**Kick-off: remote-controlled tracked mine flail**

We are a start-up, and two demining organisations will take our first machines next season. They clear anti-personnel mines from farmland and tracks, and they want nobody near the rotor. Plan for 40 machines a year.

**Clearing**
- Swath at least 1,500 mm, and wider than the machine's own tracks.
- Digging depth 200 mm. No object 50 mm across may slip between neighbouring strikes.
- The tool works ground 600 mm further ahead while the tracks stand still, for ditches and banks.
- The tool can pick up 350 kg of soil, wire or attachments. It must still lift at full reach.
- It survives blast mines up to 250 g of explosive and their fragments.

**Moving**
- 4 km/h between plots, and 25° slopes.
- At most 6,000 kg ready to work.
- It travels in a 20-foot container: door 2,286 mm wide and 2,261 mm high, 5,867 mm long inside. Spares share the container, so the machine may take 5,100 mm.

**Operating**
- Driven by radio, with pictures by day and night. It can be stopped from the handset and at the machine.
- 24 V electrics, like the users' trucks.
- Dust, mud, -20 to +45 °C.
- A damaged flail is changed in the field with hand tools. The whole tool can be taken off there too.

**Money**
- Works cost at most €200,000 a machine, and at most €40,000 for special tooling in total. We cannot carry stock of special parts or wait a year for them.

Processes and suppliers are open. Tell me early where a target hurts.

## Design

**What the brief means in numbers**

A 6,000 kg machine on 25° needs 24.9 kN against gravity. With 10% rolling resistance that makes about 30 kN. Clearing sets the engine, the container door sets the width, and the tool at full reach sets the lift.

**1. Reach without driving**

The arm pivots at 1,150 mm height and the tool pivot lies 1,431 mm from it.
- A folding boom that gains 600 mm needs two links of about 1,015 mm. Folded, its elbow stands 720 mm off the line between the pivots, in the camera's view.
- Telescoping arms stay straight, so they win. Two S355 boxes with wear-plate tops and bottoms each hold a 140 x 220 x 10 tube that runs out 690 mm.

At full reach the tail and mouth pads are 270 mm apart. With 1,180 kg of head and soil taken at the rotor, and the inner arms' own weight, a mouth pad carries about 45 kN, or 6 MPa on 80 x 100 mm of acetal.

**2. Power to a tool that moves three ways**

A propeller shaft would have to telescope 690 mm and follow both lift and pitch. Oil does it with hoses, at the price of lost power.
- The rotor takes 950 Nm at 900 rpm: 950 x 94.2 = 90 kW.
- Pushing with 42 kN at 1 km/h adds 12 kW.
- At 75% efficiency that is about 135 kW. A bought 186 kW diesel leaves room for fan, heat and altitude.

The engine lies lengthwise with its pumps in front. The cooler sits at the rear, farthest from the thrown dust.

**3. Getting the rotor through the door**

Motors on the rotor's ends are simplest. They stand 220 mm behind their flanges, so the head would be 2 x (940 + 220) = 2,320 mm wide, and the door is 2,286. Inside the head they would eat the swath. So each 90 cm³ motor sits above and behind the rotor and drives it by a duplex chain in an oil-tight cheek 100 mm wide. Each chain carries 45 kW. The motor slides 26 mm, just over one chain pitch, to tension it.

**4. Flails**

There are 34 flails at 51 mm pitch with 22 mm blades, which leaves gaps of 29 mm. The swath is 33 x 51 + 22 = 1,705 mm, against 1,540 mm over the tracks. The tips run at 450 mm radius. A hammer of about 1.5 kg pulls 1.5 x 0.37 x 94.2² = 4.9 kN, only 19 MPa in a 13 mm link, so impact governs wear.

Hammers are forged in 16MnCr5 and carburised. At 1,360 a year plus spares they earn the one forging die. Each flail hangs on one M16 bolt and lock nut.

**5. Armour only where blast and fragments reach**

The cost aim rules out armour throughout. Hull, covers, cheeks and hood are 450 HB plate, 8 or 10 mm. Frames, lugs and brackets are S355; tanks and trays are S235. Armour bends get at least four thicknesses of inside radius: 32 mm on 8, 40 mm on 10.

The hood hangs on a long hinge and is raised by ropes. A rope can only pull, so a blast can throw the hood open without loading its cylinders.

If ropes or cylinders let go, a raised hood would drop on whoever changes a flail. So each cheek carries a steel prop, outside the hood's side. With the hood right up at 30°, the prop is swung forward until its heel stops on the cheek's rim, and the hood is let down onto it, to about 26°. The hood's 0.27 kNm makes 0.7 kN at 381 mm, which bends one prop alone at about 85 MPa. A snug lock nut keeps the prop down at work.

**6. Joints: need against supply**

Cylinders are rated at 180 bar.

| Joint | Supply | Need |
|---|---|---|
| Lift, two 80 mm bores | 181 kN x 0.278 m at the top of travel = 50.3 kNm | about 37.5 kNm at full reach with 350 kg (estimate, to be tested) |
| Extension, two 63/40 | 66 kN pulling | about 39 kN: 0.2 x 170 kN of pad friction at full reach, plus 5 kN of slope |
| Pitch, two 70/40 | 7.9 kNm | 350 kg at 729 mm takes 2.5; 5.4 is left for the head of about 830 kg, enough up to 660 mm from the pivot; its centre of mass is still to be worked out |
| Hood, two 32/16 | 0.85 kNm | 0.27 for about 105 kg at 260 mm |
| Tracks | 2 x 4.3 kNm / 0.204 m = 42 kN | 30 kN |

Lift bores of 70 mm would give only 38.5 kNm: under 3% in hand with the load at the rotor, and nothing with it 300 mm further forward. With 80 mm, each lift cylinder pushes 106 kN at the 210 bar relief. That bends its 35 mm pins at up to about 580 MPa, against a yield of 650, and presses 75 MPa on the hull's lugs. Fatigue, and shocks while the holding valves are shut, aren't in that sum: work them out before release, and thicken the pins if they don't hold.

Holding valves lock the arm cylinders. Spring-applied brakes hold the tracks.

**7. Bought running gear**

Chains, shoes, rollers, idlers and final drives come from construction-machine suppliers. Own castings would spend the tooling money and the first season. The frames with their guards and the laser-cut sprockets are ours.

**8. Hoses and cables that survive**

Outside hoses would be cut first, so the lines run inside the arms. Each side's hoses leave the hull, form a loop behind the front door and roll forward as the arm extends. In the sliding tube the flail oil runs in 25 x 3 steel pipe, at about 157 MPa hoop stress under 420 bar. Short guarded hoses cross to the head. Flail, drain and hood lines end in screw couplers for a tool change.

Two 12 V batteries give 24 V. The stop has two channels through both rear buttons and the radio receiver. Each drops its own relay, which centres the pumps, sets the brakes and stops the engine.

**Making 40 a year**

- Plates: laser-cut, bent where needed, welded. Armour is preheated.
- Frames and arm tubes: sawn hollow section.
- Pins: turned from quenched and tempered 42CrMo4. Bushes: turned bronze.
- Arm pivots are bored in line after welding, because the weld pulls them.
- Rotor: welded, journals ground in line, then balanced.
- Pads: acetal cut from sheet, shimmed to the welded arm.
- Bought: engine, pumps, motors, cylinders, cooler, camera head, radio, controller.

**Assembly and service**

1. Weld and paint the hull; bolt on the complete track units.
2. Lower in cooler, fuel tank, engine with pumps, oil tank and valves.
3. Fit batteries, control box and nose cover.
4. Build the arms with their pipes and pin them on.
5. Build the head, pin it on, lay the hoses and connect its couplers.
6. Hang the doors, fit engine cover and belly hatches, fill and test.

Four side doors, a rear-hinged engine cover and two belly hatches give access. Final drives come off from outside.

**Check against the brief**

- Swath: met, 1,705 mm against 1,500, 82 mm beyond the tracks each side.
- Depth 200 mm: met for reach. The rotor drops 35 mm and the cheeks still clear the ground by about 57 mm. Power in hard soil is to be tested.
- 50 mm objects: met, 29 mm gaps across and, at 1 km/h and 900 rpm, 18.5 mm of travel between strikes.
- 600 mm forward: met, at least 648 mm at either end of the lift.
- 350 kg at full reach: lifting moment met by the estimate, with 50.3 kNm against about 37.5 with the load at the rotor, and about 38.5 with it 300 mm further forward. To be tested. Weigh the first head. Tipping over the front rollers isn't shown: take moments there, and add weight at the rear if they fall short.
- Blast and fragments: to be tested.
- Speed: met. 65 rpm x 1.283 m = 5.0 km/h, against 4.
- Slope: force met; grip and stability with the tool run out to be tested.
- Mass: met, 5,160 kg plus about 215 kg of oil and fuel, against 6,000.
- Container: met. 2,068 mm wide, 1,775 high, 4,561 long with the tool down, and about 4,740 at its longest while lifting and pitching. The limits are 2,286, 2,261 and 5,100.
- Radio, pictures and stop: provided on the machine. The handset and its screen are still to be chosen, and range is to be tested.
- 24 V: met.
- Temperature, dust and mud: to be tested.
- Flail and tool change: met, with bolts, pins, couplers and one sensor plug.
- Cost, tooling and delivery times: not costed or confirmed; suppliers' offers are needed before release. Plate work, limited armour, bought running gear and a single forging die serve them.

Weak spots still open:
- The fuel tank holds about 72 L. At full power and 0.25 L/kWh that lasts 1.5 hours. Ask the users whether it is enough.
- The hood sheaves are only ten rope diameters and the guide rollers under eight, so ropes are wear parts. Their change interval has to come from a life test.
- The arm mouths have no wipers. Each must get one, to keep grit off the pads.
- The push bar yields at about 24 kN in its middle, less than the tracks can push. It is for scrub, not trees, and needs a stronger section or a limit on the tracks' push.
- Armour bends need a heavy press brake. Find a plate shop that has one before release.

design.py (build123d, millimetres) builds the pieces and their assembly, and ends with product, the parts list, where each made piece names the folder of its shop programs. Its other words: bodies: what moves as one, the first standing still; joins: how the copies of a body hold; joints: a tree, each at 0 in the pose drawn; loops: pins that close a linkage; couples: gears, screws, belts and cables; rolls: how it runs on the floor; springs: their two ends; cables: drawn only; order: each copy with the way it comes from, and how far; show: about six seconds of the product at work; along: threaded on before the wire is fixed; bends: pressed aside as the other moves; digs: goes into the ground; yearly: how many are made in a year; spec: the ratings, loads, sizes and flows of such a product; drives: what moves each axis; tools: tool points with their payload; harnesses: wires and cables with their ends, holds and runs, cut to length. Part 1 of 6:

FILE: design.py
"""X forward, Y left, Z up; copy 1 of a pair is the right one."""

from functools import cache
from math import asin, atan2, cos, degrees, dist, hypot, pi, radians, sin, sqrt, tan

from build123d import *


def step(point, length, angle):
    """The point that lies length away, at angle above the first axis."""
    return point[0] + length * cos(radians(angle)), point[1] + length * sin(radians(angle))


def heading(a, b):
    return degrees(atan2(b[1] - a[1], b[0] - a[0]))


def ring(centre, d, count, first=0):
    return [step(centre, d / 2, first + 360 * k / count) for k in range(count)]


def grid(centre, across, up):
    return [(centre[0] + i * across / 2, centre[1] + j * up / 2) for i in (-1, 1) for j in (-1, 1)]


def around(centre, r, start, end):
    """Two rounded corners that lead an outline round a circle from one angle to another."""
    quarter = (end - start) / 4
    return [(*step(centre, r / cos(radians(quarter)), a), round(0.92 * r)) for a in (start + quarter, end - quarter)]


def bend_axis(before, corner, after):
    """The centre of a rounded corner, where a line turns left."""
    half = (heading(corner, before) - heading(corner, after)) % 360 / 2
    return step(corner, corner[2] / sin(radians(half)), heading(corner, after) + half)


def on_line(a, b, x):
    return x, a[1] + (b[1] - a[1]) * (x - a[0]) / (b[0] - a[0])


def moved(points, by):
    return [(p[0] + by[0], p[1] + by[1]) for p in points]


def oblong(x0, x1, z0, z1, r=0):
    return [(x0, z0, r), (x1, z0, r), (x1, z1, r), (x0, z1, r)]


# An outline is a list of corners (x, z) or (x, z, radius).
SIDES = (-1, 1)
ORIGIN = (0, 0)
ARMOUR, HEAVY, LUG = 8, 10, 20  # plate thicknesses
GASKET_T, GASKET_GAP = 2.5, 2  # flat rubber, free and squeezed
FOLD_R, HEAVY_FOLD_R = 4 * ARMOUR, 4 * HEAVY  # inside bend radii of armour plate, bent across its rolling direction

# Metric fasteners: pitch, clearance hole, across flats, head height, nut height, lock nut height
METRIC = {
    4: (0.7, 4.5, 7, 2.8, 3.2, 4.4),
    5: (0.8, 5.5, 8, 3.5, 4.7, 6.2),
    6: (1, 6.6, 10, 4, 5.2, 7),
    8: (1.25, 9, 13, 5.3, 6.8, 9.2),
    10: (1.5, 11, 16, 6.4, 8.4, 11.4),
    12: (1.75, 13.5, 18, 7.5, 10.8, 14.4),
    16: (2, 17.5, 24, 10, 14.8, 19.6),
}
CLEAR = {m: row[1] for m, row in METRIC.items()}

# Track chain and shoes
TRACK_Y, SHOE_W, SHOE_L, SHOE_T, GROUSER_H = 620, 300, 128, 8, 24
TRACK_PITCH, TRACK_LINKS, BUSH_D = 135, 41, 34
LINK_RAIL, LINK_FOOT, LINK_IN, LINK_OUT = 38, 30, 22, 46  # from the pin line, and from the middle
SHOE_BOLTS, MUD_HOLES, MUD_HOLE_D = grid(ORIGIN, 44, LINK_IN + LINK_OUT), [(0, -100), (0, 100)], 22
PIN_LINE = GROUSER_H + SHOE_T + LINK_FOOT
TRACK_SAG = [(430, 510), (-680, 526)]

# Running gear
SPROCKET, SPROCKET_TEETH, SPROCKET_T = (-1110, 325), 19, 25
SPROCKET_R = TRACK_PITCH / 2 / sin(2 * pi / SPROCKET_TEETH)  # the chain takes every second tooth
HUB_D, HUB_BOLTS = 215, ring(ORIGIN, 250, 9)
DRIVE_PILOT, DRIVE_BOLTS, DRIVE_PLATE_T = 165, ring(ORIGIN, 204, 8, 22.5), 25
DRIVE_RING_D, RING_BOLTS, PORT_NECK_RISE, PORT_NECK_Y = 360, ring(ORIGIN, 316, 8, 22.5), 20, 355
IDLER, IDLER_R = (992, 298), 172
ROLLER_R, ROLLER_SEAT, ROLLER_BOLTS = 68, 37, grid(ORIGIN, 84, 160)
ROLLER_Z = PIN_LINE + LINK_RAIL + ROLLER_R
ROLLER_X = [-756, -565, -360, -40, 250, 450, 640]
RAIL_X, RAIL_W, RAIL_H, RAIL_Y, RAIL_WALL, RAIL_R = (-885, 715), 60, 160, 80, 10, 16
RAIL_Z = ROLLER_Z + ROLLER_SEAT
RAIL_TOP, FRAME_Y = RAIL_Z + RAIL_H, RAIL_Y + RAIL_W / 2
CARRIER_BLOCK, DRIVE_SEAT = (170, 40, 35), LUG - FRAME_Y
CARRIER = (-150, RAIL_TOP + CARRIER_BLOCK[2] + ROLLER_SEAT)
GUIDE_END, GUIDE_H = 1057, 2 * (RAIL_TOP - IDLER[1])
ROOF_X = {"rear": (-870, -245), "front": (-55, 700)}
HAND_HOLE, HAND_COVER, HAND_BOLTS = (620, 285), (575, 285), grid((575, 285), 220, 90)
SPRING_SEAT_X, SPRING_L, SPRING_D, SPRING_WIRE, SPRING_COILS, RECOIL = -90, 640, 96, 24, 22, 40
SUPPORT_X, SUPPORT_Z, SUPPORT_BOLTS = (-480, 380), 370, [*grid(ORIGIN, 240, 90), (0, 45)]
STUB_Z, GUARD_Y = 312, 96
GUARD_TAB_X = (-858, -662, -462, -242, 165, 350, 545)
REAR_GUARD = [(-1120, 102), (-750, 55, 600), (-340, 55, 60), (-195, 125, 30), (-195, RAIL_Z), (RAIL_X[0], RAIL_Z), (-1120, 122)]
FRONT_GUARD = [(150, RAIL_Z), (150, 120, 30), (250, 55, 60), (1000, 55, 60), (1065, 110, 40), (1065, RAIL_TOP - GUIDE_H),
               (RAIL_X[1], RAIL_TOP - GUIDE_H), (RAIL_X[1], RAIL_Z)]

# Rotor and flails
ROTOR, TUBE_D, TUBE_WALL, TUBE_Y = (2290, 285), 150, 12, 870
FLAILS, FLAIL_PITCH, LUG_ROWS, ROW_SWEEP = 34, 51, (150, 60, 240, 330), 8.5  # each row's angle at the middle, and its lag from pair to pair
BALANCE_WEIGHT, BALANCE_Y = (34, 55, 20), 790
LUG_R, LUG_NOSE, LUG_TAPER, LUG_GAP = 118, 24, 21, 16
CHAIN_WIRE, CHAIN_PITCH, CHAIN_GAP = 13, 65, 18
HAMMER_L, HAMMER_W, HAMMER_BLADE, HAMMER_HOLE, HAMMER_SLOT, HAMMER_SLOT_DEPTH, HAMMER_SLOT_R = 160, 36, 22, 12, 17, 26, 5
HAMMER_HEAD, HAMMER_WAIST, HAMMER_FLARE = 22, (78, 13, 250), 43  # half widths at the eye, at the waist and at the edge

# Hull tub
TUB_Y, BELLY_Z, RIM_Z, REAR_X, KINK_X, NOSE_X, NOSE_DROP = 450, 280, 1243, -1500, 290, 1155, 11
TUB_IN, FLOOR_Z = TUB_Y - HEAVY, BELLY_Z + HEAVY
NOSE = (NOSE_X, RIM_Z - (NOSE_X - KINK_X) * tan(radians(NOSE_DROP)))
CHIN, STERN, TAIL = (830, BELLY_Z), (-1300, BELLY_Z), (REAR_X, 420)
NOSE_HINGE, NOSE_HINGE_D, NOSE_KNUCKLE, TOW_TOP = (NOSE_X + 12, NOSE[1] - 1.5), 24, 80, 1022
TUB = [TAIL, (*STERN, HEAVY_FOLD_R + HEAVY), (1050, BELLY_Z, 40), (1408, TOW_TOP, 75), (NOSE_HINGE[0], TOW_TOP), NOSE_HINGE, step(NOSE_HINGE, 18, 200),
       step(NOSE, 6, 180 - NOSE_DROP), (KINK_X, RIM_Z), (REAR_X, RIM_Z)]
TOW_EYE, TOW_HOLES = (1290, 945), [(1285, 822), (1222, 778)]
DRIVE_WINDOW, REAR_CABLE_HOLE, FRONT_CABLE_HOLE = (SPROCKET[0], SPROCKET[1] + PORT_NECK_RISE), (-1130, 1165), (-560, 1165)
LIFT_WINDOW, LOOP_WINDOW, REACH_WINDOW = (-85, 965), (130, 855), (110, 1125)
CABLE_WAY, HOSE_WAY, GROMMET_WALL = (64, 64, 32), (160, 80, 30), 4  # clear width, height and corner radius
CABLE_HOLES, HOSE_WINDOWS = [REAR_CABLE_HOLE, FRONT_CABLE_HOLE, DRIVE_WINDOW], [LIFT_WINDOW, LOOP_WINDOW, REACH_WINDOW]
HATCH_X, HATCH_WAY, HATCH_LAP = (-620, 400), (420, 600, 40), 44  # under the sump and under the pumps
HATCH_BOLTS = [*grid(ORIGIN, HATCH_WAY[0] + HATCH_LAP, 400), *ring(ORIGIN, HATCH_WAY[0] + HATCH_LAP, 2), *grid(ORIGIN, 220, HATCH_WAY[1] + HATCH_LAP)]
COOLER_Z, COOLER_BOLTS, GRILLE_BOLTS = 835, grid((0, 835), 830, 400), grid((0, 835), 790, 620)
GRILLE_W, GRILLE_H, GRILLE_DEPTH, LOUVRES = 720, 660, 75, 10

TRAVEL_TIES, BRAKE_TIE, COOLER_TIES = [(-620, 395), (-620, 445)], (-620, 500), [(-700, z) for z in (950, 590, 840)]
CABLE_TIES, LAMP_TIE = [(-400, 1195), (-100, 1170), (562, 1128), (860, 1112)], (60, 580)
BRACKET_LEG, BRACKET_L = 70, 80
TIE_BEAM, FAN_X = (-1135, RIM_Z - 15), -1325

# Side housings
SIDE_Y, WING_Y, SIDE_Z, SIDE_REAR, SIDE_END_X, BULKHEAD_X = 735, 670, (688, 1235), -1350, -1240, -510
CREASE, CREASE_STEP = ((668, SIDE_Z[0]), (64, SIDE_Z[1])), 50  # the step's flat reaches the shoulder of the brake's die
WING_TIP, WING_TOP = 1122, 400
SIDE_ROOF_END, SIDE_FLOOR_END, LIFTING_EYE = 290, 800, (-1292, 1163)
DOOR_SILL, DOOR_TOP, DOOR_GAP = 767, 1183, 2
REAR_DOOR = [(-1222, DOOR_SILL, 45), (-575, DOOR_SILL, 45), (-575, DOOR_TOP, 45), (-1075, DOOR_TOP, 45), (-1222, 990, 45)]
# The front door's slanted edge keeps outside the die that bends the step
FRONT_DOOR = [(-482, DOOR_SILL, 45), (358, DOOR_SILL, 45), (358, 896, 45), (42, DOOR_TOP, 45), (-482, DOOR_TOP, 45)]
DOOR_HINGES, DOOR_LOCKS = [(-1115, -700), (-345, 245)], [(-800, 1125), (-135, 1125)]
KNUCKLE_D, KNUCKLE_L, LOCK_GRIP = 18, 54, ARMOUR + HEAVY + 0.5
HINGE_Y, HINGE_Z, DOOR_OPEN = SIDE_Y + sqrt(KNUCKLE_D**2 - DOOR_GAP**2) / 2, DOOR_SILL + DOOR_GAP / 2, 90
STAY_X, STAY_Y, STAY_Z = (-625, -40), 697, (1208, 928)
LAMP, LAMP_Y, LAMP_POD_D, LAMP_SPIGOT_D, LAMP_SCREW_X = (440, 1042), 716, 70, 61.6, -12
AERIAL_X, AERIAL_Y, AERIAL_BOLTS = -905, 620, grid(ORIGIN, 84, 84)
STOP_BUTTON, FLAP_BOLTS, LATCH = (600, 1080), [(270, 520), (270, 625)], (268, 473)

# Covers
DECK_Z, DECK_REAR, DECK_HANDLE = 1322, -1455, (-5, 1282)
COVER_SCREW, DECK_HINGE, DECK_HINGE_Y, DECK_OPEN = (120, 1264), (-1478, 1266), 300, 50
DECK_STRUT_FOOT, DECK_STRUT_HEAD = (-1050, 570), (-1200, 1285)
NOSE_TOP = (KINK_X, DECK_Z), (NOSE_X, NOSE[1] + DECK_Z - RIM_Z)
FILTER_BOX_X, FILTER_BOX_Y, FILTER_BOX_Z = (-640, -240), (400, 350), 1470
VENT_X, VENT_D, VENT_H, VENT_SLOTS, VENT_SLOT, DRUM_T, DRUM_SEAM = -65, 340, 186, 16, (44, 132), 6, 1
INTAKE_X, INTAKE_D, INTAKE_H, INTAKE_SLOTS, INTAKE_SLOT = -450, 330, 44, 4, (86, 28)
VENT_LID, VENT_LID_T = [(0, 0), (20, 0), (182, 42)], 3  # inside, from the apex
RIDGE_REAR, RIDGE_Y, RIDGE_FOOT_Y = (302, 1460), (270, 200), 308
RIDGE_TIP = on_line(*NOSE_TOP, 1120)
PLINTH_X, PLINTH_Y, PLINTH_Z = (308, 470), 120, 1485
STRUT_FOOT, STRUT_HEAD, STRUT_Y, NOSE_OPEN = (1000, 780), (620, 1215), 398, 60
STRUT_LUG_T = 8
STRUT_LUG_Y = STRUT_Y + 8 + STRUT_LUG_T / 2

GNSS = (-1225, -385)  # its foot stands inboard of the cover's bend
DECK_GLAND, KEEPER, HANDLE, HANDLE_D = (-1473, -414), (312, 1263), (70, 42, 16), 10

# Camera
WINDOW_D = (56, 80)
CAMERA, CAMERA_FEET, POD_Y, POD_D, DAMPER_H = (385, 1705), grid(ORIGIN, 116, 170), 140, 116, 28
CAMERA_Z, CAMERA_SEAM = PLINTH_Z + DAMPER_H, 1600

# Power pack
CRANK_Z, FLYWHEEL_X, BEARER_H, MOUNT_H = 570, -90, 60, 60
ENGINE_FEET, SAE3_BOLTS = grid((-620, 0), 720, 620), ring((0, CRANK_Z), 428.6, 12, 15)  # SAE 3 flywheel housing
FOOT_Z = FLOOR_Z + BEARER_H + LUG + MOUNT_H
PUMP_X, SAE_C = (-30, 260, 460, 660), (181, 127, 16)  # SAE J744 C two-bolt flange: bolt spacing, pilot, thread
PUMP_FLANGE_T, PUMP_FOOT = 18, (745, 0)
FEET = [*ENGINE_FEET, PUMP_FOOT]
CLEANER, INLET_D, TURBO_INLET_X, CLEANER_OUTLET_Y, TAILPIPE_D = (-440, 1325), 102, -470, 210, 89
TURBO, SILENCER_BOLTS, CLEANER_BOLTS, STACK = (290, 1010), [(232, 1010), (348, 1010)], [(-510, 0), (-370, 0)], (-1010, 335)
OIL_TANK, FUEL_TANK, TANK_T = ((200, 975), (-380, 380), (765, 1080)), ((-20, 870), (140, 428), (445, 742)), 3
OIL_STRAP_X, OIL_BOLT_Y, FUEL_BOLTS = (320, 800), 405, [(-15, 270), (755, 270)]
OIL_FILLER, OIL_FILTER, FUEL_FILLER, FILLER_BOLTS = (420, -200), (420, 230), (480, 404), ring(ORIGIN, 90, 3)
SUCTION_PORTS, COOLED_PORT, DRAIN_PORT, BAFFLE_Y = [(x, -290) for x in (420, 560, 700, 900)], (-320, 805), (170, 1040), 80
MANHOLE, MANHOLE_D, MANHOLE_BOLTS, OIL_PLUG, FUEL_PLUG = (680, -150), 200, ring(ORIGIN, 236, 6), (480, -160), (400, 175)
PORT_D, PICKUP_D, FLANGE_BORE, PORT_BOSS, PLUG_THREAD, ADAPTER_L = 40, 12, 62, (30, 15), (16, 1.5), 18
FUEL_PICKUP, PICKUP_Z, FUEL_RETURN, FILLER_TOP, FILLER_THREAD = (20, 260), (457, 757), (260, 680), 1110, (36, 2, 20)
STACK_D, STACK_LEAN, STACK_L, ELBOW_R = 102, 20, 45, 133
SHELF_X, SHELF_Z, VALVE_BOLTS = (-160, 60), 880, grid((-50, 0), 170, 170)
BATTERY, BATTERY_X, BATTERY_Y, BATTERY_Z, STRAP_T = (242, 175, 187), (-1030, -780), 600, DOOR_SILL + 12, 4
BATTERY_BOLTS = [(x + 150 * k, BATTERY_Y) for k, x in zip(SIDES, BATTERY_X)]
ISOLATOR, ISOLATOR_BOLTS = (sum(BATTERY_X) / 2, 1095), ring(ORIGIN, 110, 2)
ACCUMULATOR, ACCUMULATOR_BOLTS, ACCUMULATOR_PAD_T = (120, 570), ring(ORIGIN, 220, 2), 12

# Control box; its places count from the middle of its back, x forward and y up
BOX, BOX_W, BOX_H, BOX_DEPTH, BOX_T, BOX_FEET, BOX_LID_BOLTS = (-865, 930), 520, 250, 150, 4, grid(ORIGIN, 490, 200), grid(ORIGIN, 400, 284)
BOARD, BOARD_SIZE, BOARD_HOLES, BOARD_SPACER = (-10, -40), (150, 110), grid(ORIGIN, 138, 98), 10
BOARD_T, BOARD_PLUGS = 1.6, {"J1": (-55, 42), "J2": (-10, 42), "J3": (42, 42), "J4": (-32, -42), "J5": (-4, -42), "J6": (26, -42), "J7": (-22, -24)}
GLAND_X, GLAND_Z, CABLE_D = range(-220, 181, 50), 115, 7.6
CONTROLLER, RECEIVER, TRANSMITTER = ((155, 0), (130, 170, 40)), ((-165, -55), (110, 70, 36)), ((-165, 45), (100, 56, 28))

# Arms; u runs along them from the pivot, v across
PIVOT, ARM_DROP, ARM_Y, ARM_W, ARM_TOP, ARM_H, ARM_MOUTH = (315, 1150), 10, 555, 177, 80, 257, 1210
ARM_BOTTOM, ARM_MIDDLE = ARM_TOP - ARM_H, ARM_TOP - ARM_H / 2
LIFT_RANGE, EXTENSION, PITCH_RANGE, HOOD_OPEN = (-10, 30), 690, (-45, 5), 30
LIFT_FOOT, LIFT_LUG, REACH_FOOT, REACH_HEAD = (130, 750), (560, -222), (95, ARM_MIDDLE), (1200, ARM_MIDDLE)
REACH_PORT, LIFT_VALVE = step(REACH_FOOT, 31, 215), ((70, 150), (-80, -36), (-50, 50))
FISH_MOUTH = [(1200, ARM_BOTTOM), (1147, -83, 30), (1045, -44, 16), (1045, -6, 16), (1126, 8, 30), (ARM_MOUTH, ARM_TOP)]
ARM_SIDE = [(-72, ARM_TOP, 70), (-72, -30, 60), (20, ARM_BOTTOM), (330, ARM_BOTTOM), (550, -276, 50), (1030, ARM_BOTTOM), *FISH_MOUTH]
SLIDE_U, SLIDE_W, SLIDE_H, SLIDE_WALL = (140, 1315), 140, 220, 10
PAD_U, MOUTH_PAD_U, PAD, PAD_SCREWS, PAD_SHIM_T = 190, 1150, (80, 100, 8), [(0, -28), (0, 28)], 2
SIDE_PAD_PLACE, SIDE_PAD, SIDE_PAD_SCREWS = (390, -117), (120, 50, PAD[2]), [(-35, 0), (35, 0)]  # it passes under the fish mouth
ARM_TAB_U, NECK_LOOP_X, NECK_LOOP, NECK_LOOP_D, NECK_HOLE = 1255, 1858, (26, 18, 9), 6, (1550, 733)
NECK_SCREWS = [(1085, -26), (1268, ARM_MIDDLE), *grid((1268, ARM_MIDDLE), 46, 160)]
PIN_D, PIVOT_PIN_D, TOOL_PIN_D, PIN_PLAY, PIN_FLANGE, FORK_GAP, BUSH_L = 35, 60, 50, 0.3, 8, 42, 50
PIVOT_BOSS, TOOL_BOSS, BUSH_PRESS, NECK_T = (100, 70, 194), (90, 60, 174), 0.095, 12
RING_D, RING_T, RING_SPIGOT_D, PULLER_THREAD = 100, 12, 70, (20, 30)
ARM_BOSS_D, ARM_EYE_W, THRUST_SHIM_T, BORING_STOCK = 84, 117, 2.5, 2
PIVOT_Y = (TUB_Y + RING_T + WING_Y - ARMOUR) / 2
PIVOT_PIN, TOOL_PIN, ARM_PIN, FORK_PIN = (PIVOT_PIN_D, 246), (TOOL_PIN_D, 219), (PIN_D, ARM_W), (PIN_D, FORK_GAP + 2 * LUG + 4)
REACH_PIN_GROOVE, REACH_PIN_THREAD, REACH_SCREW_L = 29.5, (12, 20), 16

# Oil lines along each arm: the flail's two steel pipes, and a sleeved bundle of the small hoses between them
PIPE_D, PIPE_WALL, PIPE_BEND_R, PIPE_PITCH, BUNDLE_D, FLAIL_HOSE_D = 25, 3, 50, 42, 34, 28
PIPE_U, PIPE_BEND_U, UNION_L = (90, 1400), 1450, 32
CLAMP_H, CLAMP_T, CLAMP_GRIP, CLAMP_PLATE_T, CLAMP_U = 24, 20, 0.5, 6, (250, 1270)
SLIDE_FLOOR = ARM_MIDDLE - SLIDE_H / 2 + SLIDE_WALL
LINE_V = SLIDE_FLOOR + CLAMP_H
HOSE_BAR_D, HOSE_BARS = 20, [(10, -90), (22, ARM_BOTTOM + 18)]
LOOP_Y, LOOP_PITCH, LOOP_SLOPE, LOOP_SEAT_T, LIFT_EYE_R = 600, 46, 16, 12, 44
LOOP_SEAT = step(step(LIFT_FOOT, LIFT_EYE_R + LOOP_SEAT_T, 90 + LOOP_SLOPE), -140, LOOP_SLOPE)
# Quick couplers: thread, pitch, length of the stud, sleeve diameter, coupled length
LARGE_COUPLER, SMALL_COUPLER = (33, 2, 18, 55, 104), (16, 1.5, 12, 30, 66)

def on_arm(u, v, *radius):
    return *step(step(PIVOT, u, -ARM_DROP), v, 90 - ARM_DROP), *radius


def keeper_holes(centre, pin_d):
    """The two screws in a pin's flange."""
    return ring(centre, pin_d + 20, 2)


TOOL_PIVOT, CROSS_TUBE, CROSS_TUBE_D, NECK_BAR = (1600, 520), (1485, 530), 90, (1585, 618)
NECK_BACK, NECK_BAY = [(1468, 680, 40)], [(1520, 752, 25), (1520, 622, 30), (1440, 590, 20)]  # the bay lets the hoses out to the head
TILT_FOOT, TILT_HEAD, TILT_Y = (1390, 680), (1830, 730), 300
NECK_TOP = [(1890, 832), (1800, 905), on_arm(SLIDE_U[1], ARM_MIDDLE + SLIDE_H / 2)]
NECK_FRONT = [(1625, 425, 62), (1888, 812)]

# Flail head
HEAD_Y, CHEEK_IN, MOTOR_BOX_Y, TOOL_LUG_Y, SLOPE = 1030, 930, 665, 455, 40
CHEEK_Y, CHEEK_GAP = (HEAD_Y + CHEEK_IN) / 2, HEAD_Y - CHEEK_IN - 2 * HEAVY
KNEE, HEEL = (2330, 462, 40), (1575, 430)


def on_slope(x, above=0):
    return step((x, KNEE[1] + (KNEE[0] - x) * tan(radians(SLOPE))), above, 90 - SLOPE)


CROWN, BROW = (*on_slope(1558), 150), (2545, 372)
CHEEK = [HEEL, (1735, 430, 30), (1875, 365, 20), (1880, 193, 52), (2520, 86, 48), (2508, 235, 120), (*on_line(KNEE, BROW, 2556), 40), KNEE, CROWN]
LOWER_RIM = [(1583.2, 432), (1780, 432, FOLD_R), (2215, 140, FOLD_R + ARMOUR), (2414, 107, FOLD_R + ARMOUR), (2468, 395)]
CHEEK_COVER = [(1612, 588, 15), *around(ROTOR, 120, -123, 50), *around((1718, 783), 105, 50, 180)]
CHEEK_SCREWS = [(1614, 785), (1775, 871), (2035, 655), (2330, 408), (2400, 237), (2205, 197), (1912, 390), (1615, 595)]
ROLLER_HOLE, HORN_PINS, HORN_PIN_D = (1935, 238), [(2497, 333), (2466, 146)], 30
LIP_X = (1932, 1985)
BACK_WALL = [on_slope(1972, -HEAVY), (1760, 570, HEAVY_FOLD_R + HEAVY), (1645, 395)]
MOTOR, MOTOR_TEETH, ROTOR_TEETH, CHAIN_Y, TOOTH_W = (1740, 736), 21, 23, 985, 14.5
DRIVE_PITCH, DRIVE_ROLLER, DRIVE_ROWS, DRIVE_W, DRIVE_LINKS, DRIVE_GAP = 25.4, 15.88, 29.3, 62, 78, (8.2, 28)  # ISO 606 16A-2
TEETH_W, SPROCKET_THREAD = DRIVE_ROWS + TOOTH_W, 38
OIL_LEVEL, CASE_DRAIN_X = (2150, 225), 2360  # the chain's oil bath
KEYWAY = (12, 23.3)  # DIN 6885
CHAIN_TAKE_UP, SHIM_T, END_FLOAT, JOURNAL_D, JOURNAL_FILLET, SPROCKET_BORE = 26, 3, 2, 80.03, 1.6, 40.03
MOTOR_PILOT, MOTOR_PCD, MOTOR_SHAFT, MOTOR_LEAN = 140, 180, 40, 15  # ISO 3019-2 flange, turned so that the ports point aft and down
MOTOR_BOLTS, MOTOR_SEAT_BOLTS = (ring(ORIGIN, MOTOR_PCD, 4, 45 + lean) for lean in (0, MOTOR_LEAN))
MOTOR_PORT_R, MOTOR_PORT_Y, MOTOR_DRAIN_Y, MOTOR_SENSOR_Y = 66, (804, 878), 754, 722
BEARING, RACE_R, SEAL, HOUSING_BOLTS, SPROCKET_BOLTS = (80, 140, 33), 60, (100, 125, 12), ring(ORIGIN, 192, 6), ring(ORIGIN, 60, 6)  # bearing 22216
HOOD_HINGE, HOOD_HINGE_D, HOOD_Y, HOOD_KNUCKLE = on_slope(1941, 15), 30, 915, 120
HOOD_RISE, ROPE_SLOT, HORN_PIN_THREAD, HORN_PIN_L = 22, 16, 24, HEAD_Y - CHEEK_IN + 2
HOOD_ROOT = step(HOOD_HINGE, HOOD_HINGE_D / 2, HOOD_RISE - 90)
HOOD = [(2433, 850), (*step(HOOD_ROOT, 215, HOOD_RISE), 450), step(HOOD_ROOT, -2, HOOD_RISE)]
HOOD_LIP = [step(HOOD[0], 52, 76), step(HOOD[0], -14, 76)]
SHEAVE, ROPE_Y, ROPE_GUIDE, BUFFER_X, BUFFER_H = (1914, 876), 745, (1779, 891.5), 2240, 30
ROPE_D, SHEAVE_D, SHEAVE_ROOT, SHEAVE_PIN_D, GUIDE_ROLLER_D, GUIDE_L = 6, 88, 30, 16, 46, 14
ROPE_BAR_D, ROPE_BAR_L, ROPE_SLOT_ENDS, ROPE_EYE_SLOPE = 14, 80, (51, 73), 4
CROWN_AXIS, ROPE_EYE = bend_axis(KNEE, CROWN, HEEL), step(bend_axis(*HOOD), HOOD[1][2] + ROPE_BAR_D / 2, 90 + ROPE_EYE_SLOPE)
HOOD_RAM_FOOT, HOOD_RAM_HEAD, HOOD_FORK_W, HOOD_PORT = (1755, 612), (1755, 812), 42, (44, 68)
PROP_HINGE, PROP_RISE, PROP_SWING = on_slope(2180, 20), 20, 100
CURTAIN, CURTAIN_STRANDS, CURTAIN_FIRST, CURTAIN_PITCH, CURTAIN_ROD_L = (1626, 376), 28, 22, 31, 1870
CURTAIN_TAB_Y = sorted([0, *[s * y for s in SIDES for y in (CURTAIN_FIRST + 8.5 * CURTAIN_PITCH, CURTAIN_FIRST + 18.5 * CURTAIN_PITCH, 912)]])
HORN_TOP, HORN_BOTTOM, CROSSBAR_X = [(2978, 232), (2549, 371)], [(2522, 122), (2978, 212)], 2845

# Cylinders: bore, rod, pin, between the pins as drawn, stroke in and out, widths of the foot's and the rod's eye
LIFT_RAM = (80, 40, PIN_D, dist(LIFT_FOOT, on_arm(*LIFT_LUG)), 70, 180, 40, ARM_EYE_W)
REACH_RAM = (63, 40, PIN_D, REACH_HEAD[0] - REACH_FOOT[0], 0, EXTENSION, ARM_EYE_W, SLIDE_W - 2 * SLIDE_WALL - 1)
TILT_RAM = (70, 40, PIN_D, dist(TILT_FOOT, TILT_HEAD), 18, 112, 40, 40)
HOOD_RAM = (32, 16, 12, dist(HOOD_RAM_FOOT, HOOD_RAM_HEAD), 35, 0, 18, 16)
GUARD_BOLTS = [(110, 0), (300, 0)]


def strut(bore, rod, foot, head, hinge, opening):
    """A gas strut or stay that is right out when its lid has turned by opening."""
    opened = step(hinge, dist(hinge, head), heading(hinge, head) + opening)
    return bore, rod, 10, dist(foot, head), 6, dist(foot, opened) - dist(foot, head), 15, 15


GAS_STRUT = strut(23, 14, STRUT_FOOT, STRUT_HEAD, NOSE_HINGE, -NOSE_OPEN)
DECK_STRUT = strut(23, 14, DECK_STRUT_FOOT, DECK_STRUT_HEAD, DECK_HINGE, DECK_OPEN)
DOOR_STAY = strut(15, 8, *[(STAY_Y, z) for z in STAY_Z], (HINGE_Y, HINGE_Z), -DOOR_OPEN)


# ---------------------------------------------------------------- sketch and feature helpers


def flat(corners):
    """The face inside an outline, its corners rounded as they say."""
    spots = [Vector(c[0], c[1]) for c in corners]
    edges, ends = [], []
    for k, corner in enumerate(corners):
        here, r = spots[k], corner[2] if len(corner) > 2 else 0
        back, on = ((spots[(k + i) % len(spots)] - here).normalized() for i in (-1, 1))
        half = radians(back.get_angle(on)) / 2
        ends.append((here + back * (r / tan(half)), here + on * (r / tan(half))))
        if r:
            crown = here + (back + on).normalized() * (r / sin(half) - r)
            edges.append(Edge.make_three_point_arc(ends[k][0], crown, ends[k][1]))
    edges += [Edge.make_line(a[1], b[0]) for a, b in zip(ends, ends[1:] + ends[:1]) if (a[1] - b[0]).length > 1e-6]
    face = Face(Wire.combine(edges, 1e-5)[0])
    return face if face.normal_at().Z > 0 else -face


def inset(corners, by, closed=True):
    """The outline, or the open line, moved to its left."""
    shifted, count = [], len(corners)
    for k, corner in enumerate(corners):
        before, after = heading(corners[k - 1], corner), heading(corner, corners[(k + 1) % count])
        if not closed:
            before, after = after if k == 0 else before, before if k == count - 1 else after
        turn = (after - before + 180) % 360 - 180
        r = max(corner[2] - (by if turn > 0 else -by), 0) if len(corner) > 2 and corner[2] else 0
        shifted.append((*step(corner, by / cos(radians(turn / 2)), before + turn / 2 + 90), r))
    return shifted


class Outline(BaseSketchObject):
    def __init__(self, corners, mode=Mode.ADD):
        super().__init__(flat(corners), mode=mode)


class Strip(BaseSketchObject):
    """The section of a bent plate whose metal lies to the left of a line."""

    def __init__(self, line, t):
        super().__init__(flat([*line, *inset(line, t, closed=False)[::-1]]))


def holes(centres, d):
    """Round holes in the sketch at hand."""
    with Locations(*centres):
        Circle(d / 2, mode=Mode.SUBTRACT)


def window(centre, w, h, r, angle=0):
    with Locations(centre):
        RectangleRounded(w, h, r, rotation=angle, mode=Mode.SUBTRACT)


def side(y):
    """The side view's plane at y; it faces right."""
    return Plane.XZ.offset(-y)


def plan(z):
    return Plane.XY.offset(z)


def cross(x):
    return Plane.YZ.offset(x)


def at(point, y=0, angle=0):
    """A place in the side view, turned nose up by angle."""
    return Pos(point[0], y, point[1]) * Rot(Y=-angle)


def outward(s):
    """Turns z to the right (-1) or to the left (1)."""
    return Rot(X=-90 * s)


def block(xs, ys, zs, r=0, mode=Mode.ADD):
    """A block between two values on each axis, its upright edges rounded."""
    extrude(plan(zs[0]) * flat(oblong(*xs, *ys, r)), zs[1] - zs[0], dir=(0, 0, 1), mode=mode)


def rounds(axis, centres, d, start, end, mode=Mode.ADD):
    """Cylinders along "x", "y" or "z" from start to end; centres lie on the other two axes."""
    k = "xyz".index(axis)
    way = tuple(int(i == k) for i in range(3))
    bases = [Plane((*c[:k], min(start, end), *c[k:2]), z_dir=way) for c in centres]
    add([Solid.make_cylinder(d / 2, abs(end - start), base) for base in bases], mode=mode)


def bores(axis, centres, d, start, end):
    rounds(axis, centres, d, start, end, Mode.SUBTRACT)


def countersinks(plane, centres, m, depth, sunk=0):
    """Seats for ISO 10642 screws in the face that the plane looks out of."""
    with Locations(*[plane * Pos(*c) for c in centres]):
        CounterSinkHole(CLEAR[m] / 2, 1.12 * m + sunk, depth, 90)


def folded(facets, t, r):
    """A plate folded along slanted lines. Facets run anticlockwise seen from outside, and each shares an edge with the next."""
    facets = [[Vector(*p) for p in facet] for facet in facets]
    normals = [Face(Wire.make_polygon(facet)).normal_at() for facet in facets]
    flats, solids = [list(facet) for facet in facets], []
    for k in range(len(facets) - 1):
        a, b = [p for p in facets[k] if p in facets[k + 1]]
        along, angle = normals[k].cross(normals[k + 1]).normalized(), normals[k].get_angle(normals[k + 1])
        convex = sum((p - a).dot(normals[k]) for p in facets[k + 1]) < 0
        skin_r = r + t if convex else -r
        setback, tangents = abs(skin_r) * tan(radians(angle / 2)), []
        for facet, trimmed in ((facets[k], flats[k]), (facets[k + 1], flats[k + 1])):
            for i in (facet.index(a), facet.index(b)):
                edge = next(p for p in (facet[i - 1], facet[(i + 1) % len(facet)]) if p not in (a, b)) - facet[i]
                trimmed[i] = facet[i] + edge * (setback / edge.cross(along).length)
                tangents.append(trimmed[i])
        p, q = (tangents[0] + along * end for end in sorted((spot - tangents[0]).dot(along) for spot in tangents)[1:3])
        section = Face(Wire.make_polygon([p, q, q - normals[k] * t, p - normals[k] * t]))
        solids.append(Solid.revolve(section, angle, Axis(p - normals[k] * skin_r, along)))
    solids += [Solid.extrude(Face(Wire.make_polygon(f)), n * -t) for f, n in zip(flats, normals)]
    return solids[0].fuse(*solids[1:], tol=1e-4)


def cut_plate(plane, corners, t, *drilled):
    """A flat plate about its middle plane, with holes given as (centres, diameter)."""
    with BuildPart() as part:
        with BuildSketch(plane):
            Outline(corners)
            for centres, d in drilled:
                holes(centres, d)
        extrude(amount=t / 2, both=True)
    return part.part


def wrap_plate(line, t, width):
    """A plate about y = 0 that follows a line of the side view."""
    with BuildPart() as part:
        with BuildSketch(Plane.XZ):
            Strip(line, t)
        extrude(amount=width / 2, both=True)
    return part.part


def turned(profile):
    """A round piece along z from its (radius, z) corners."""
    with BuildPart() as part:
        with BuildSketch(Plane.XZ):
            Outline(profile)
        revolve(axis=Axis.Z)
    return part.part


def sleeve(d, bore, length, lead=1, stock=0):
    """A boss or bush about z = 0 with lead-in chamfers; stock is left in the bore."""
    r, b, h = d / 2, bore / 2, length / 2
    return turned([(b + lead, -h), (r - lead, -h), (r, lead - h), (r, h - lead), (r - lead, h), (b + lead, h), (b - stock, h - lead - stock), (b - stock, lead + stock - h)])


def greased_boss(d, bore, length):
    """The nipple feeds the room between the two bushes"""
    with BuildPart() as part:
        add(sleeve(d, bore, length))
        bores("x", [ORIGIN], 8, 0, d)
    return part.part


def tube(d, wall, length):
    with BuildPart() as part:
        Cylinder(d / 2, length)
        Hole(d / 2 - wall)
    return part.part


def chain_link(wire, pitch, gap, flats=0):
    """A round steel link in the XZ plane, from the centre of one end along +x."""
    r, straight = (gap + wire) / 2, pitch - gap
    corners, section = oblong(-r, straight + r, -r, r, r), Face(Wire.make_circle(wire / 2))
    if flats:
        bend = ring(ORIGIN, 2 * r / cos(pi / flats / 3), 3 * flats, 60 / flats - 90)
        corners = [(straight / 2, -r), *[(x + straight * (x > 0), z) for x, z in bend]]
        section = flat(ring(ORIGIN, wire / cos(pi / flats), flats, 180 / flats))
    path = (Plane.XZ * flat(corners)).outer_wire()
    return Solid.sweep(Plane(path @ 0, (0, 1, 0), path % 0) * section, path, transition=Transition.RIGHT)


def chain_pins(way, pitch, count):
    """A chain's pins, one pitch apart along a line of points."""
    pins = [way[0]]
    for a, b in zip(way, way[1:]):
        while dist(pins[-1], b) >= pitch:
            off, angle = dist(a, pins[-1]), radians(heading(a, pins[-1]) - heading(a, b))
            pins.append(step(a, off * cos(angle) + sqrt(pitch**2 - (off * sin(angle)) ** 2), heading(a, b)))
    return pins[:count]


def box_section(w, h, wall, r=RAIL_R):
    """A rectangular hollow section in the sketch at hand."""
    RectangleRounded(w, h, r)
    RectangleRounded(w - 2 * wall, h - 2 * wall, r - wall, mode=Mode.SUBTRACT)


def mirrored(piece):
    with BuildPart() as part:
        add(piece.mirror(Plane.XZ))
    return part.part


# ---------------------------------------------------------------- standard parts


@cache
def hex_bolt(m, length, flats=None):
    with BuildPart() as part:
        with BuildSketch():
            RegularPolygon((flats or METRIC[m][2]) / 2, 6, major_radius=False)
        extrude(amount=METRIC[m][3])
        rounds("z", [ORIGIN], m, -length, 0)
    return part.part


@cache
def cap_screw(m, length):
    with BuildPart() as part:
        rounds("z", [ORIGIN], METRIC[m][2], 0, m)
        rounds("z", [ORIGIN], m, -length, 0)
        with BuildSketch(plan(m)):
            RegularPolygon(0.4 * m, 6, major_radius=False)
        extrude(amount=-m / 2, mode=Mode.SUBTRACT)
    return part.part


@cache
def flush_screw(m, length):
    with BuildPart() as part:
        add(turned([(0, 0), (1.12 * m, 0), (m / 2, -0.62 * m), (m / 2, -length), (0, -length)]))
        with BuildSketch():
            RegularPolygon(0.3 * m, 6, major_radius=False)
        extrude(amount=-0.44 * m, mode=Mode.SUBTRACT)
    return part.part


def set_screw(m, length):
    with BuildPart() as part:
        add(turned([(0, 0), (m / 2, 0), (m / 2, 0.1 * m - length), (0.4 * m, -length), (0, -length)]))
        with BuildSketch():
            RegularPolygon(m / 4, 6, major_radius=False)
        extrude(amount=-0.39 * m, mode=Mode.SUBTRACT)
    return part.part


@cache
def lock_nut(m):
    _, _, flats, _, height, overall = METRIC[m]
    with BuildPart() as part:
        with BuildSketch():
            RegularPolygon(flats / 2, 6, major_radius=False)
        extrude(amount=height)
        rounds("z", [ORIGIN], 0.9 * flats, height, overall)
        bores("z", [ORIGIN], m, 0, overall)
    return part.part


def make_screw_plug():
    r = PLUG_THREAD[0] / 2
    with BuildPart() as part:
        add(turned([(0, -12), (r, -12), (r, 0), (10.5, 0), (10.5, 3), (0, 3)]))
        with BuildSketch(plan(3)):
            RegularPolygon(4, 6, major_radius=False)
        extrude(amount=-7.5, mode=Mode.SUBTRACT)
    return part.part


def stud_adapter(m, stud):
    """A straight adapter for a hose's swivel nut; its bore is left out"""
    with BuildPart() as part:
        with BuildSketch():
            RegularPolygon(m / 2 + 2.5, 6, major_radius=False)
        extrude(amount=8)
        rounds("z", [ORIGIN], m, -stud, ADAPTER_L)
    return part.part


def make_tank_adapter():
    return stud_adapter(PLUG_THREAD[0], 12)


def make_pipe_union():
    """Nut, cutting ring and body on the pipe's end at z = 0; the far cone takes a hose's swivel nut. Its bore is left out"""
    with BuildPart() as part:
        rounds("z", [ORIGIN], 36, 0, UNION_L)
        for flats, low, high in ((46, -24, 0), (41, 4, 14)):
            with BuildSketch(plan(low)):
                RegularPolygon(flats / 2, 6, major_radius=False, rotation=30)
            extrude(amount=high - low)
        bores("z", [ORIGIN], PIPE_D, -24, 0)
    return part.part


def coupler(m, _, stud, d, length):
    """Both halves of a screw-to-connect quick coupler, coupled; the port's face is z = 0. Bore and poppets are left out"""
    with BuildPart() as part:
        rounds("z", [ORIGIN], m, -stud, length)
        rounds("z", [ORIGIN], 0.7 * d, 0, 0.8 * length)
        rounds("z", [ORIGIN], d, 0.3 * length, 0.7 * length)
        with BuildSketch(plan(0), plan(0.75 * length)):
            RegularPolygon(m / 2 + 4, 6, major_radius=False)
        extrude(amount=length / 8)
    return part.part


def make_large_coupler():
    return coupler(*LARGE_COUPLER)


def make_small_coupler():
    return coupler(*SMALL_COUPLER)


# ---------------------------------------------------------------- hull


def make_tub_side():
    with BuildPart() as part:
        with BuildSketch(Plane.XZ):
            Outline(TUB)
            holes([NOSE_HINGE], NOSE_HINGE_D)
            holes([TOW_EYE], 80)
            holes(TOW_HOLES, 20)
            holes([PIVOT], RING_SPIGOT_D + 0.4)
            holes([p for x in SUPPORT_X for p in moved(SUPPORT_BOLTS, (x, SUPPORT_Z))], CLEAR[16])
            holes(CABLE_HOLES, CABLE_WAY[0] + 2 * GROMMET_WALL)
            holes([*moved(ISOLATOR_BOLTS, ISOLATOR), *moved(BOX_FEET, BOX)], 8)
            with Locations(*HOSE_WINDOWS):
                Outline(way_outline(HOSE_WAY, GROMMET_WALL), mode=Mode.SUBTRACT)
        extrude(amount=HEAVY / 2, both=True)
    return part.part


def way_outline(way, margin):
    w, h, r = way
    return oblong(-w / 2 - margin, w / 2 + margin, -h / 2 - margin, h / 2 + margin, r + margin)


def grommet(way):
    """Lines an opening in the tub's side: a flange outside, at z = 0, and a bead inside."""
    with BuildPart() as part:
        for margin, low, high, mode in ((GROMMET_WALL, -HEAVY, 0, Mode.ADD), (GROMMET_WALL + 5, 0, 2, Mode.ADD),
                                        (GROMMET_WALL + 1, -HEAVY - 2, -HEAVY, Mode.ADD), (0, -HEAVY - 2, 2, Mode.SUBTRACT)):
            with BuildSketch(plan(low)):
                Outline(way_outline(way, margin))
            extrude(amount=high - low, mode=mode)
    return part.part


def make_cable_grommet():
    return grommet(CABLE_WAY)


def make_hose_grommet():
    return grommet(HOSE_WAY)


def make_belly():
    bend = HEAVY_FOLD_R + HEAVY
    with BuildPart() as part:
        add(wrap_plate([TAIL, (*STERN, bend), (*CHIN, bend), (NOSE_X, NOSE[1] - 7)], HEAVY, 2 * TUB_IN))
        bores("z", FUEL_BOLTS + [p for x in HATCH_X for p in moved(HATCH_BOLTS, (x, 0))], 10, BELLY_Z, FLOOR_Z)
        with BuildSketch(plan(BELLY_Z)), Locations(*[(x, 0) for x in HATCH_X]):
            Outline(way_outline(HATCH_WAY, 0))
        extrude(amount=HEAVY, mode=Mode.SUBTRACT)
    return part.part


def make_belly_hatch():
    return cut_plate(Plane.XY, way_outline(HATCH_WAY, HATCH_LAP), HEAVY, (HATCH_BOLTS, CLEAR[10]))


def make_hatch_gasket():
    with BuildPart() as part:
        with BuildSketch():
            Outline(way_outline(HATCH_WAY, HATCH_LAP))
            Outline(way_outline(HATCH_WAY, 0), mode=Mode.SUBTRACT)
            holes(HATCH_BOLTS, CLEAR[10])
        extrude(amount=GASKET_T / 2, both=True)
    return part.part


def make_rear_plate():
    with BuildPart() as part:
        with BuildSketch(cross(REAR_X)):
            Outline(oblong(-TUB_IN, TUB_IN, inset([TAIL, STERN], HEAVY, closed=False)[0][1], RIM_Z))
            window((0, COOLER_Z), GRILLE_W - 20, GRILLE_H - 20, 20)
            holes(COOLER_BOLTS + GRILLE_BOLTS, 8)
        extrude(amount=HEAVY)
    return part.part


def bearer(length):
    with BuildPart() as part:
        with BuildSketch(Plane.XZ):
            box_section(120, BEARER_H, HEAVY)
        extrude(amount=length / 2, both=True)
    return part.part


def make_engine_bearer():
    return bearer(2 * TUB_IN)


def make_pump_bearer():
    return bearer(120)


def make_mount_pad():
    return cut_plate(plan(LUG / 2), oblong(-46, 46, -46, 46, 10), LUG, ([ORIGIN], 16))


def make_tie_beam():
    with BuildPart() as part:
        with BuildSketch(Plane.XZ):
            box_section(50, 30, 5, 8)
        extrude(amount=TUB_IN, both=True)
    return part.part


def make_shelf_bracket():
    """An angle whose corner lies against the tub's side, at y = 0."""
    with BuildPart() as part:
        with BuildSketch(Plane.YZ):
            Strip([(0, BRACKET_LEG), ORIGIN, (BRACKET_LEG, 0)], HEAVY)
        extrude(amount=BRACKET_L / 2, both=True)
        bores("z", [(0, TUB_IN - OIL_BOLT_Y)], 10, 0, HEAVY)
    return part.part


def make_cable_bridge():
    """Stands on a wall at y = 0."""
    return cut_plate(Plane.XY, [(60, 0), (60, 14, 8), (-60, 14, 8), (-60, 0), (-20, 0), (-20, 8), (20, 8), (20, 0)], 6)


def pivot_ring_blank(stock=0):
    r, spigot, bore, foot = RING_D / 2, RING_SPIGOT_D / 2, PIVOT_PIN_D / 2, -RING_T - ARMOUR
    return turned([(bore + 1, foot), (spigot, foot), (spigot, -RING_T), (r, -RING_T), (r, -1), (r - 1, 0), (bore + 1, 0),
                   (bore - stock, -1 - stock), (bore - stock, foot + 1 + stock)])


def make_pivot_ring():
    """Its spigot goes through the plate; the four rings are bored in line in the welded hull."""
    with BuildPart() as part:
        add(pivot_ring_blank())
        bores("z", keeper_holes(ORIGIN, PIVOT_PIN_D), 8, -RING_T, 0)
    return part.part


def step_plane():
    """The outside of the left wall's slanted step, where the lamp's lead passes."""
    (x0, z0), (x1, z1) = CREASE
    along, inward = Vector(x1 - x0, 0, z1 - z0), Vector(CREASE_STEP, WING_Y - SIDE_Y, 0)
    return Plane(Vector(x0, SIDE_Y, z0) + along * ((LAMP[1] - z0) / (z1 - z0)) + inward * 0.54, z_dir=along.cross(inward))

@cache
def make_left_wall():
    low, high = SIDE_Z
    crease, wing = ([(x + dx, y, z) for x, z in CREASE] for dx, y in ((0, SIDE_Y), (CREASE_STEP, WING_Y)))
    with BuildPart() as part:
        add(folded([[(SIDE_REAR, SIDE_Y, low), (SIDE_REAR, SIDE_Y, high), *crease[::-1]], [*crease, *wing[::-1]],
                    [*wing, (WING_TOP, WING_Y, high), (WING_TIP, WING_Y, low)]], ARMOUR, FOLD_R))
        corners = part.edges().filter_by(Axis.Y).group_by(Axis.Z)[-1].sort_by(Axis.X)
        fillet([corners[0], corners[-1]], 55)
        with BuildSketch(side(SIDE_Y)):
            Outline(REAR_DOOR)
            Outline(FRONT_DOOR)
        extrude(amount=ARMOUR, mode=Mode.SUBTRACT)
        bores("y", [LIFTING_EYE], 76, TUB_Y, SIDE_Y)
        bores("y", [(-1312, 714), (-1275, 714)], 18, TUB_Y, SIDE_Y)
        bores("y", [(SIDE_REAR + 20, z) for z in (800, 890, 1075)], 12, TUB_Y, SIDE_Y)
        bores("y", [PIVOT], RING_SPIGOT_D + 0.4, TUB_Y, WING_Y)
        with Locations(step_plane()):
            Hole(9, ARMOUR + 1)
    return part.part


def make_right_wall():
    return mirrored(make_left_wall())


def make_housing_roof():
    aerial, rear, crease = (AERIAL_X, AERIAL_Y), SIDE_END_X - ARMOUR, CREASE[1][0]
    corners = [(rear, TUB_Y), (SIDE_ROOF_END, TUB_Y), (SIDE_ROOF_END, WING_Y), (crease + CREASE_STEP, WING_Y, 30), (crease - 40, SIDE_Y, 40), (rear, SIDE_Y)]
    return cut_plate(Plane.XY, corners, ARMOUR, ([aerial], 30), (moved(AERIAL_BOLTS, aerial) + FLAP_BOLTS + [LATCH], 8))


def make_housing_floor():
    """Its notch at the wall's step drains the housing."""
    rear, (before, after) = SIDE_END_X - ARMOUR, (CREASE[0][0] + dx for dx in (-39, CREASE_STEP + 32))
    corners = [(rear, TUB_Y), (SIDE_FLOOR_END, TUB_Y), (SIDE_FLOOR_END, WING_Y), (after, WING_Y), (after, WING_Y - 12), (after - 50, WING_Y - 12),
               (before, SIDE_Y - 12), (before, SIDE_Y), (rear, SIDE_Y)]
    return cut_plate(Plane.XY, corners, ARMOUR)


def make_housing_end():
    return cut_plate(Plane.YZ, oblong(TUB_Y, SIDE_Y - ARMOUR, *SIDE_Z), ARMOUR, ([STOP_BUTTON], 22))


def make_bulkhead():
    return cut_plate(Plane.YZ, oblong(TUB_Y, SIDE_Y - 30, *SIDE_Z), ARMOUR)


def make_lift_lug():
    """Its back slopes down under the hose loop."""
    crest, floor = step(ORIGIN, LIFT_EYE_R, 90 + LOOP_SLOPE), SIDE_Z[0] - LIFT_FOOT[1]
    tail = step(crest, -340, LOOP_SLOPE)
    corners = [(tail[0], floor), (54, floor), (*step(crest, 55, LOOP_SLOPE), 42), tail]
    return cut_plate(Plane.XZ, corners, LUG, ([ORIGIN], PIN_D), (keeper_holes(ORIGIN, PIN_D), 8))


def make_loop_seat():
    """Ties both lift lugs to the tub, and carries the clamp of the hose loop."""
    return cut_plate(plan(-LOOP_SEAT_T / 2), oblong(-25, 25, TUB_Y - LOOP_Y, 75), LOOP_SEAT_T, (clamp_bolts(LOOP_PITCH), 6))


def make_accumulator_pad():
    return cut_plate(plan(-ACCUMULATOR_PAD_T / 2), oblong(-130, 130, -35, 35, 8), ACCUMULATOR_PAD_T, (ACCUMULATOR_BOLTS, 8))


def lamp_pod_tube():
    with BuildPart() as part:
        rounds("x", [ORIGIN], LAMP_POD_D, -250, 0)
        bores("x", [ORIGIN], LAMP_POD_D - 8, -250, 0)
        split(bisect_by=Plane(step_plane().offset(1).origin - (LAMP[0], LAMP_Y, LAMP[1]), z_dir=step_plane().z_dir))
    return part.part


@cache
def make_left_lamp_pod():
    with BuildPart() as part:
        add(lamp_pod_tube())
        bores("z", [(LAMP_SCREW_X, 0)], 4, -LAMP_POD_D, 0)  # set screw
    return part.part


def make_right_lamp_pod():
    return mirrored(make_left_lamp_pod())


def make_lamp():
    seat = LAMP_SPIGOT_D / 2
    with BuildPart() as part:
        add(turned([(0, -25), (seat, -25), (seat, 0), (40, 0, 3), (40, 34, 4), (31, 34), (31, 26), (0, 26)]))
        bores("y", [(0, LAMP_SCREW_X)], 4.1, -seat, 6 - LAMP_POD_D / 2)
    return part.part


def make_lamp_lens():
    return turned([(0, 26), (31, 26), (31, 34), (16, 42, 40), (0, 42)])


def make_rear_door():
    return cut_plate(Plane.XZ, inset(REAR_DOOR, DOOR_GAP), ARMOUR, (DOOR_LOCKS[:1], 22))


def make_front_door():
    return cut_plate(Plane.XZ, inset(FRONT_DOOR, DOOR_GAP), ARMOUR, (DOOR_LOCKS[1:], 22))


def make_door_knuckle():
    return sleeve(KNUCKLE_D, 8.5, KNUCKLE_L, 0.3)


def make_door_stop():
    return cut_plate(Plane.XZ, oblong(-28, 60, 32, 92, 5), HEAVY)


def make_stay_lug():
    """Stands on the inside of a wall or door, which lies toward +y."""
    reach = SIDE_Y - ARMOUR - STAY_Y
    return cut_plate(Plane.YZ, [(reach, -20), (reach, 20), (-14, 14, 12), (-14, -14, 12)], 12, ([ORIGIN], 8))


def make_lock_body():
    return turned([(7.05, 0.2 - LOCK_GRIP), (11, 0.2 - LOCK_GRIP), (11, 0), (14, 0), (13, 3), (7.05, 3)])


def make_lock_plug():
    with BuildPart() as part:
        rounds("z", [ORIGIN], 14, -LOCK_GRIP, 2)
        block((-4, 4), (-4, 4), (-LOCK_GRIP - 3.8, -LOCK_GRIP))
        block((-4, 4), (-4, 4), (-4, 2), mode=Mode.SUBTRACT)
        bores("z", [ORIGIN], 6, -LOCK_GRIP - 4, -10)
    return part.part


def make_lock_cam():
    with BuildPart() as part:
        with BuildSketch(Plane.XZ):
            Outline(oblong(-11, 11, -11, 48, 6))
            Rectangle(8.2, 8.2, mode=Mode.SUBTRACT)
        extrude(amount=2, both=True)
    return part.part


def make_pivot_flap():
    """Rubber; it keeps soil out of the gap behind the arm."""
    return cut_plate(Plane.XY, oblong(250, 340, 500, 655, 8), 6, (FLAP_BOLTS, CLEAR[8]))


def make_grille_frame():
    with BuildPart() as part:
        with BuildSketch(cross(REAR_X)):
            with Locations((0, COOLER_Z)):
                RectangleRounded(GRILLE_W + 110, GRILLE_H + 60, 20)
            window((0, COOLER_Z), GRILLE_W - 20, GRILLE_H - 20, 20)
            holes(GRILLE_BOLTS, CLEAR[8])
        extrude(amount=-ARMOUR)
    return part.part


def make_grille_side():
    return cut_plate(Plane.XZ, oblong(-GRILLE_DEPTH, 0, -GRILLE_H / 2, GRILLE_H / 2), ARMOUR)


def make_louvre():
    return cut_plate(Plane.XY, oblong(-42, 42, -GRILLE_W / 2, GRILLE_W / 2), 6)


# ---------------------------------------------------------------- covers


def cover_section(half, low, high, top_half=None):
    """The outside of a cover from the front; its metal lies to the left."""
    top_half, r = top_half or half, FOLD_R + ARMOUR
    return [(half, low), (top_half, high, r), (-top_half, high, r), (-half, low)]


def make_engine_cover():
    with BuildPart() as part:
        with BuildSketch(cross(DECK_REAR)):
            Strip(cover_section(TUB_Y, RIM_Z, DECK_Z), ARMOUR)
        extrude(amount=KINK_X - DOOR_GAP - DECK_REAR)
        block((FILTER_BOX_X[0] + 25, FILTER_BOX_X[1] - 25), (-360, 360), (RIM_Z, DECK_Z), 30, Mode.SUBTRACT)
        bores("z", [(VENT_X, 0)], VENT_D - 40, RIM_Z, DECK_Z)
        bores("z", [STACK], TAILPIPE_D + 5, RIM_Z, DECK_Z)
        bores("z", [GNSS], 12, RIM_Z, DECK_Z)
        for k in range(12):  # cooling air slots
            block((-1250 + 40 * k, -1230 + 40 * k), (-220, 220), (RIM_Z, DECK_Z), 9, Mode.SUBTRACT)
        for s in SIDES:
            countersinks(Plane(at(ORIGIN, s * TUB_Y) * outward(s)), [(COVER_SCREW[0], -s * COVER_SCREW[1])], 8, ARMOUR)
    return part.part


def make_engine_cover_end():
    return cut_plate(cross(DECK_REAR + ARMOUR / 2), inset(cover_section(TUB_Y, RIM_Z, DECK_Z), ARMOUR + 0.1, closed=False), ARMOUR)


def make_rear_deck():
    return cut_plate(plan(RIM_Z - ARMOUR / 2), oblong(REAR_X + HEAVY, DECK_REAR + 20, -TUB_IN, TUB_IN), ARMOUR, ([DECK_GLAND], 16))


def make_cover_tab():
    return cut_plate(Plane.XZ, oblong(-30, 30, -80, 18, 8), 12, ([ORIGIN], 8))


def make_deck_lug():
    foot = RIM_Z - DECK_HINGE[1]
    return cut_plate(Plane.XZ, [(-22, foot), (20, foot), (18, 18, 17), (-18, 18, 17)], HEAVY, ([ORIGIN], 12.5))


def make_cover_lug():
    reach = DECK_REAR - DECK_HINGE[0]
    return cut_plate(Plane.XZ, [(reach, -18), (reach, 40), (-18, 12, 17), (-18, -18, 17)], HEAVY, ([ORIGIN], 12.5))


def make_deck_strut_lug():
    return strut_lug(DECK_Z - ARMOUR - DECK_STRUT_HEAD[1])
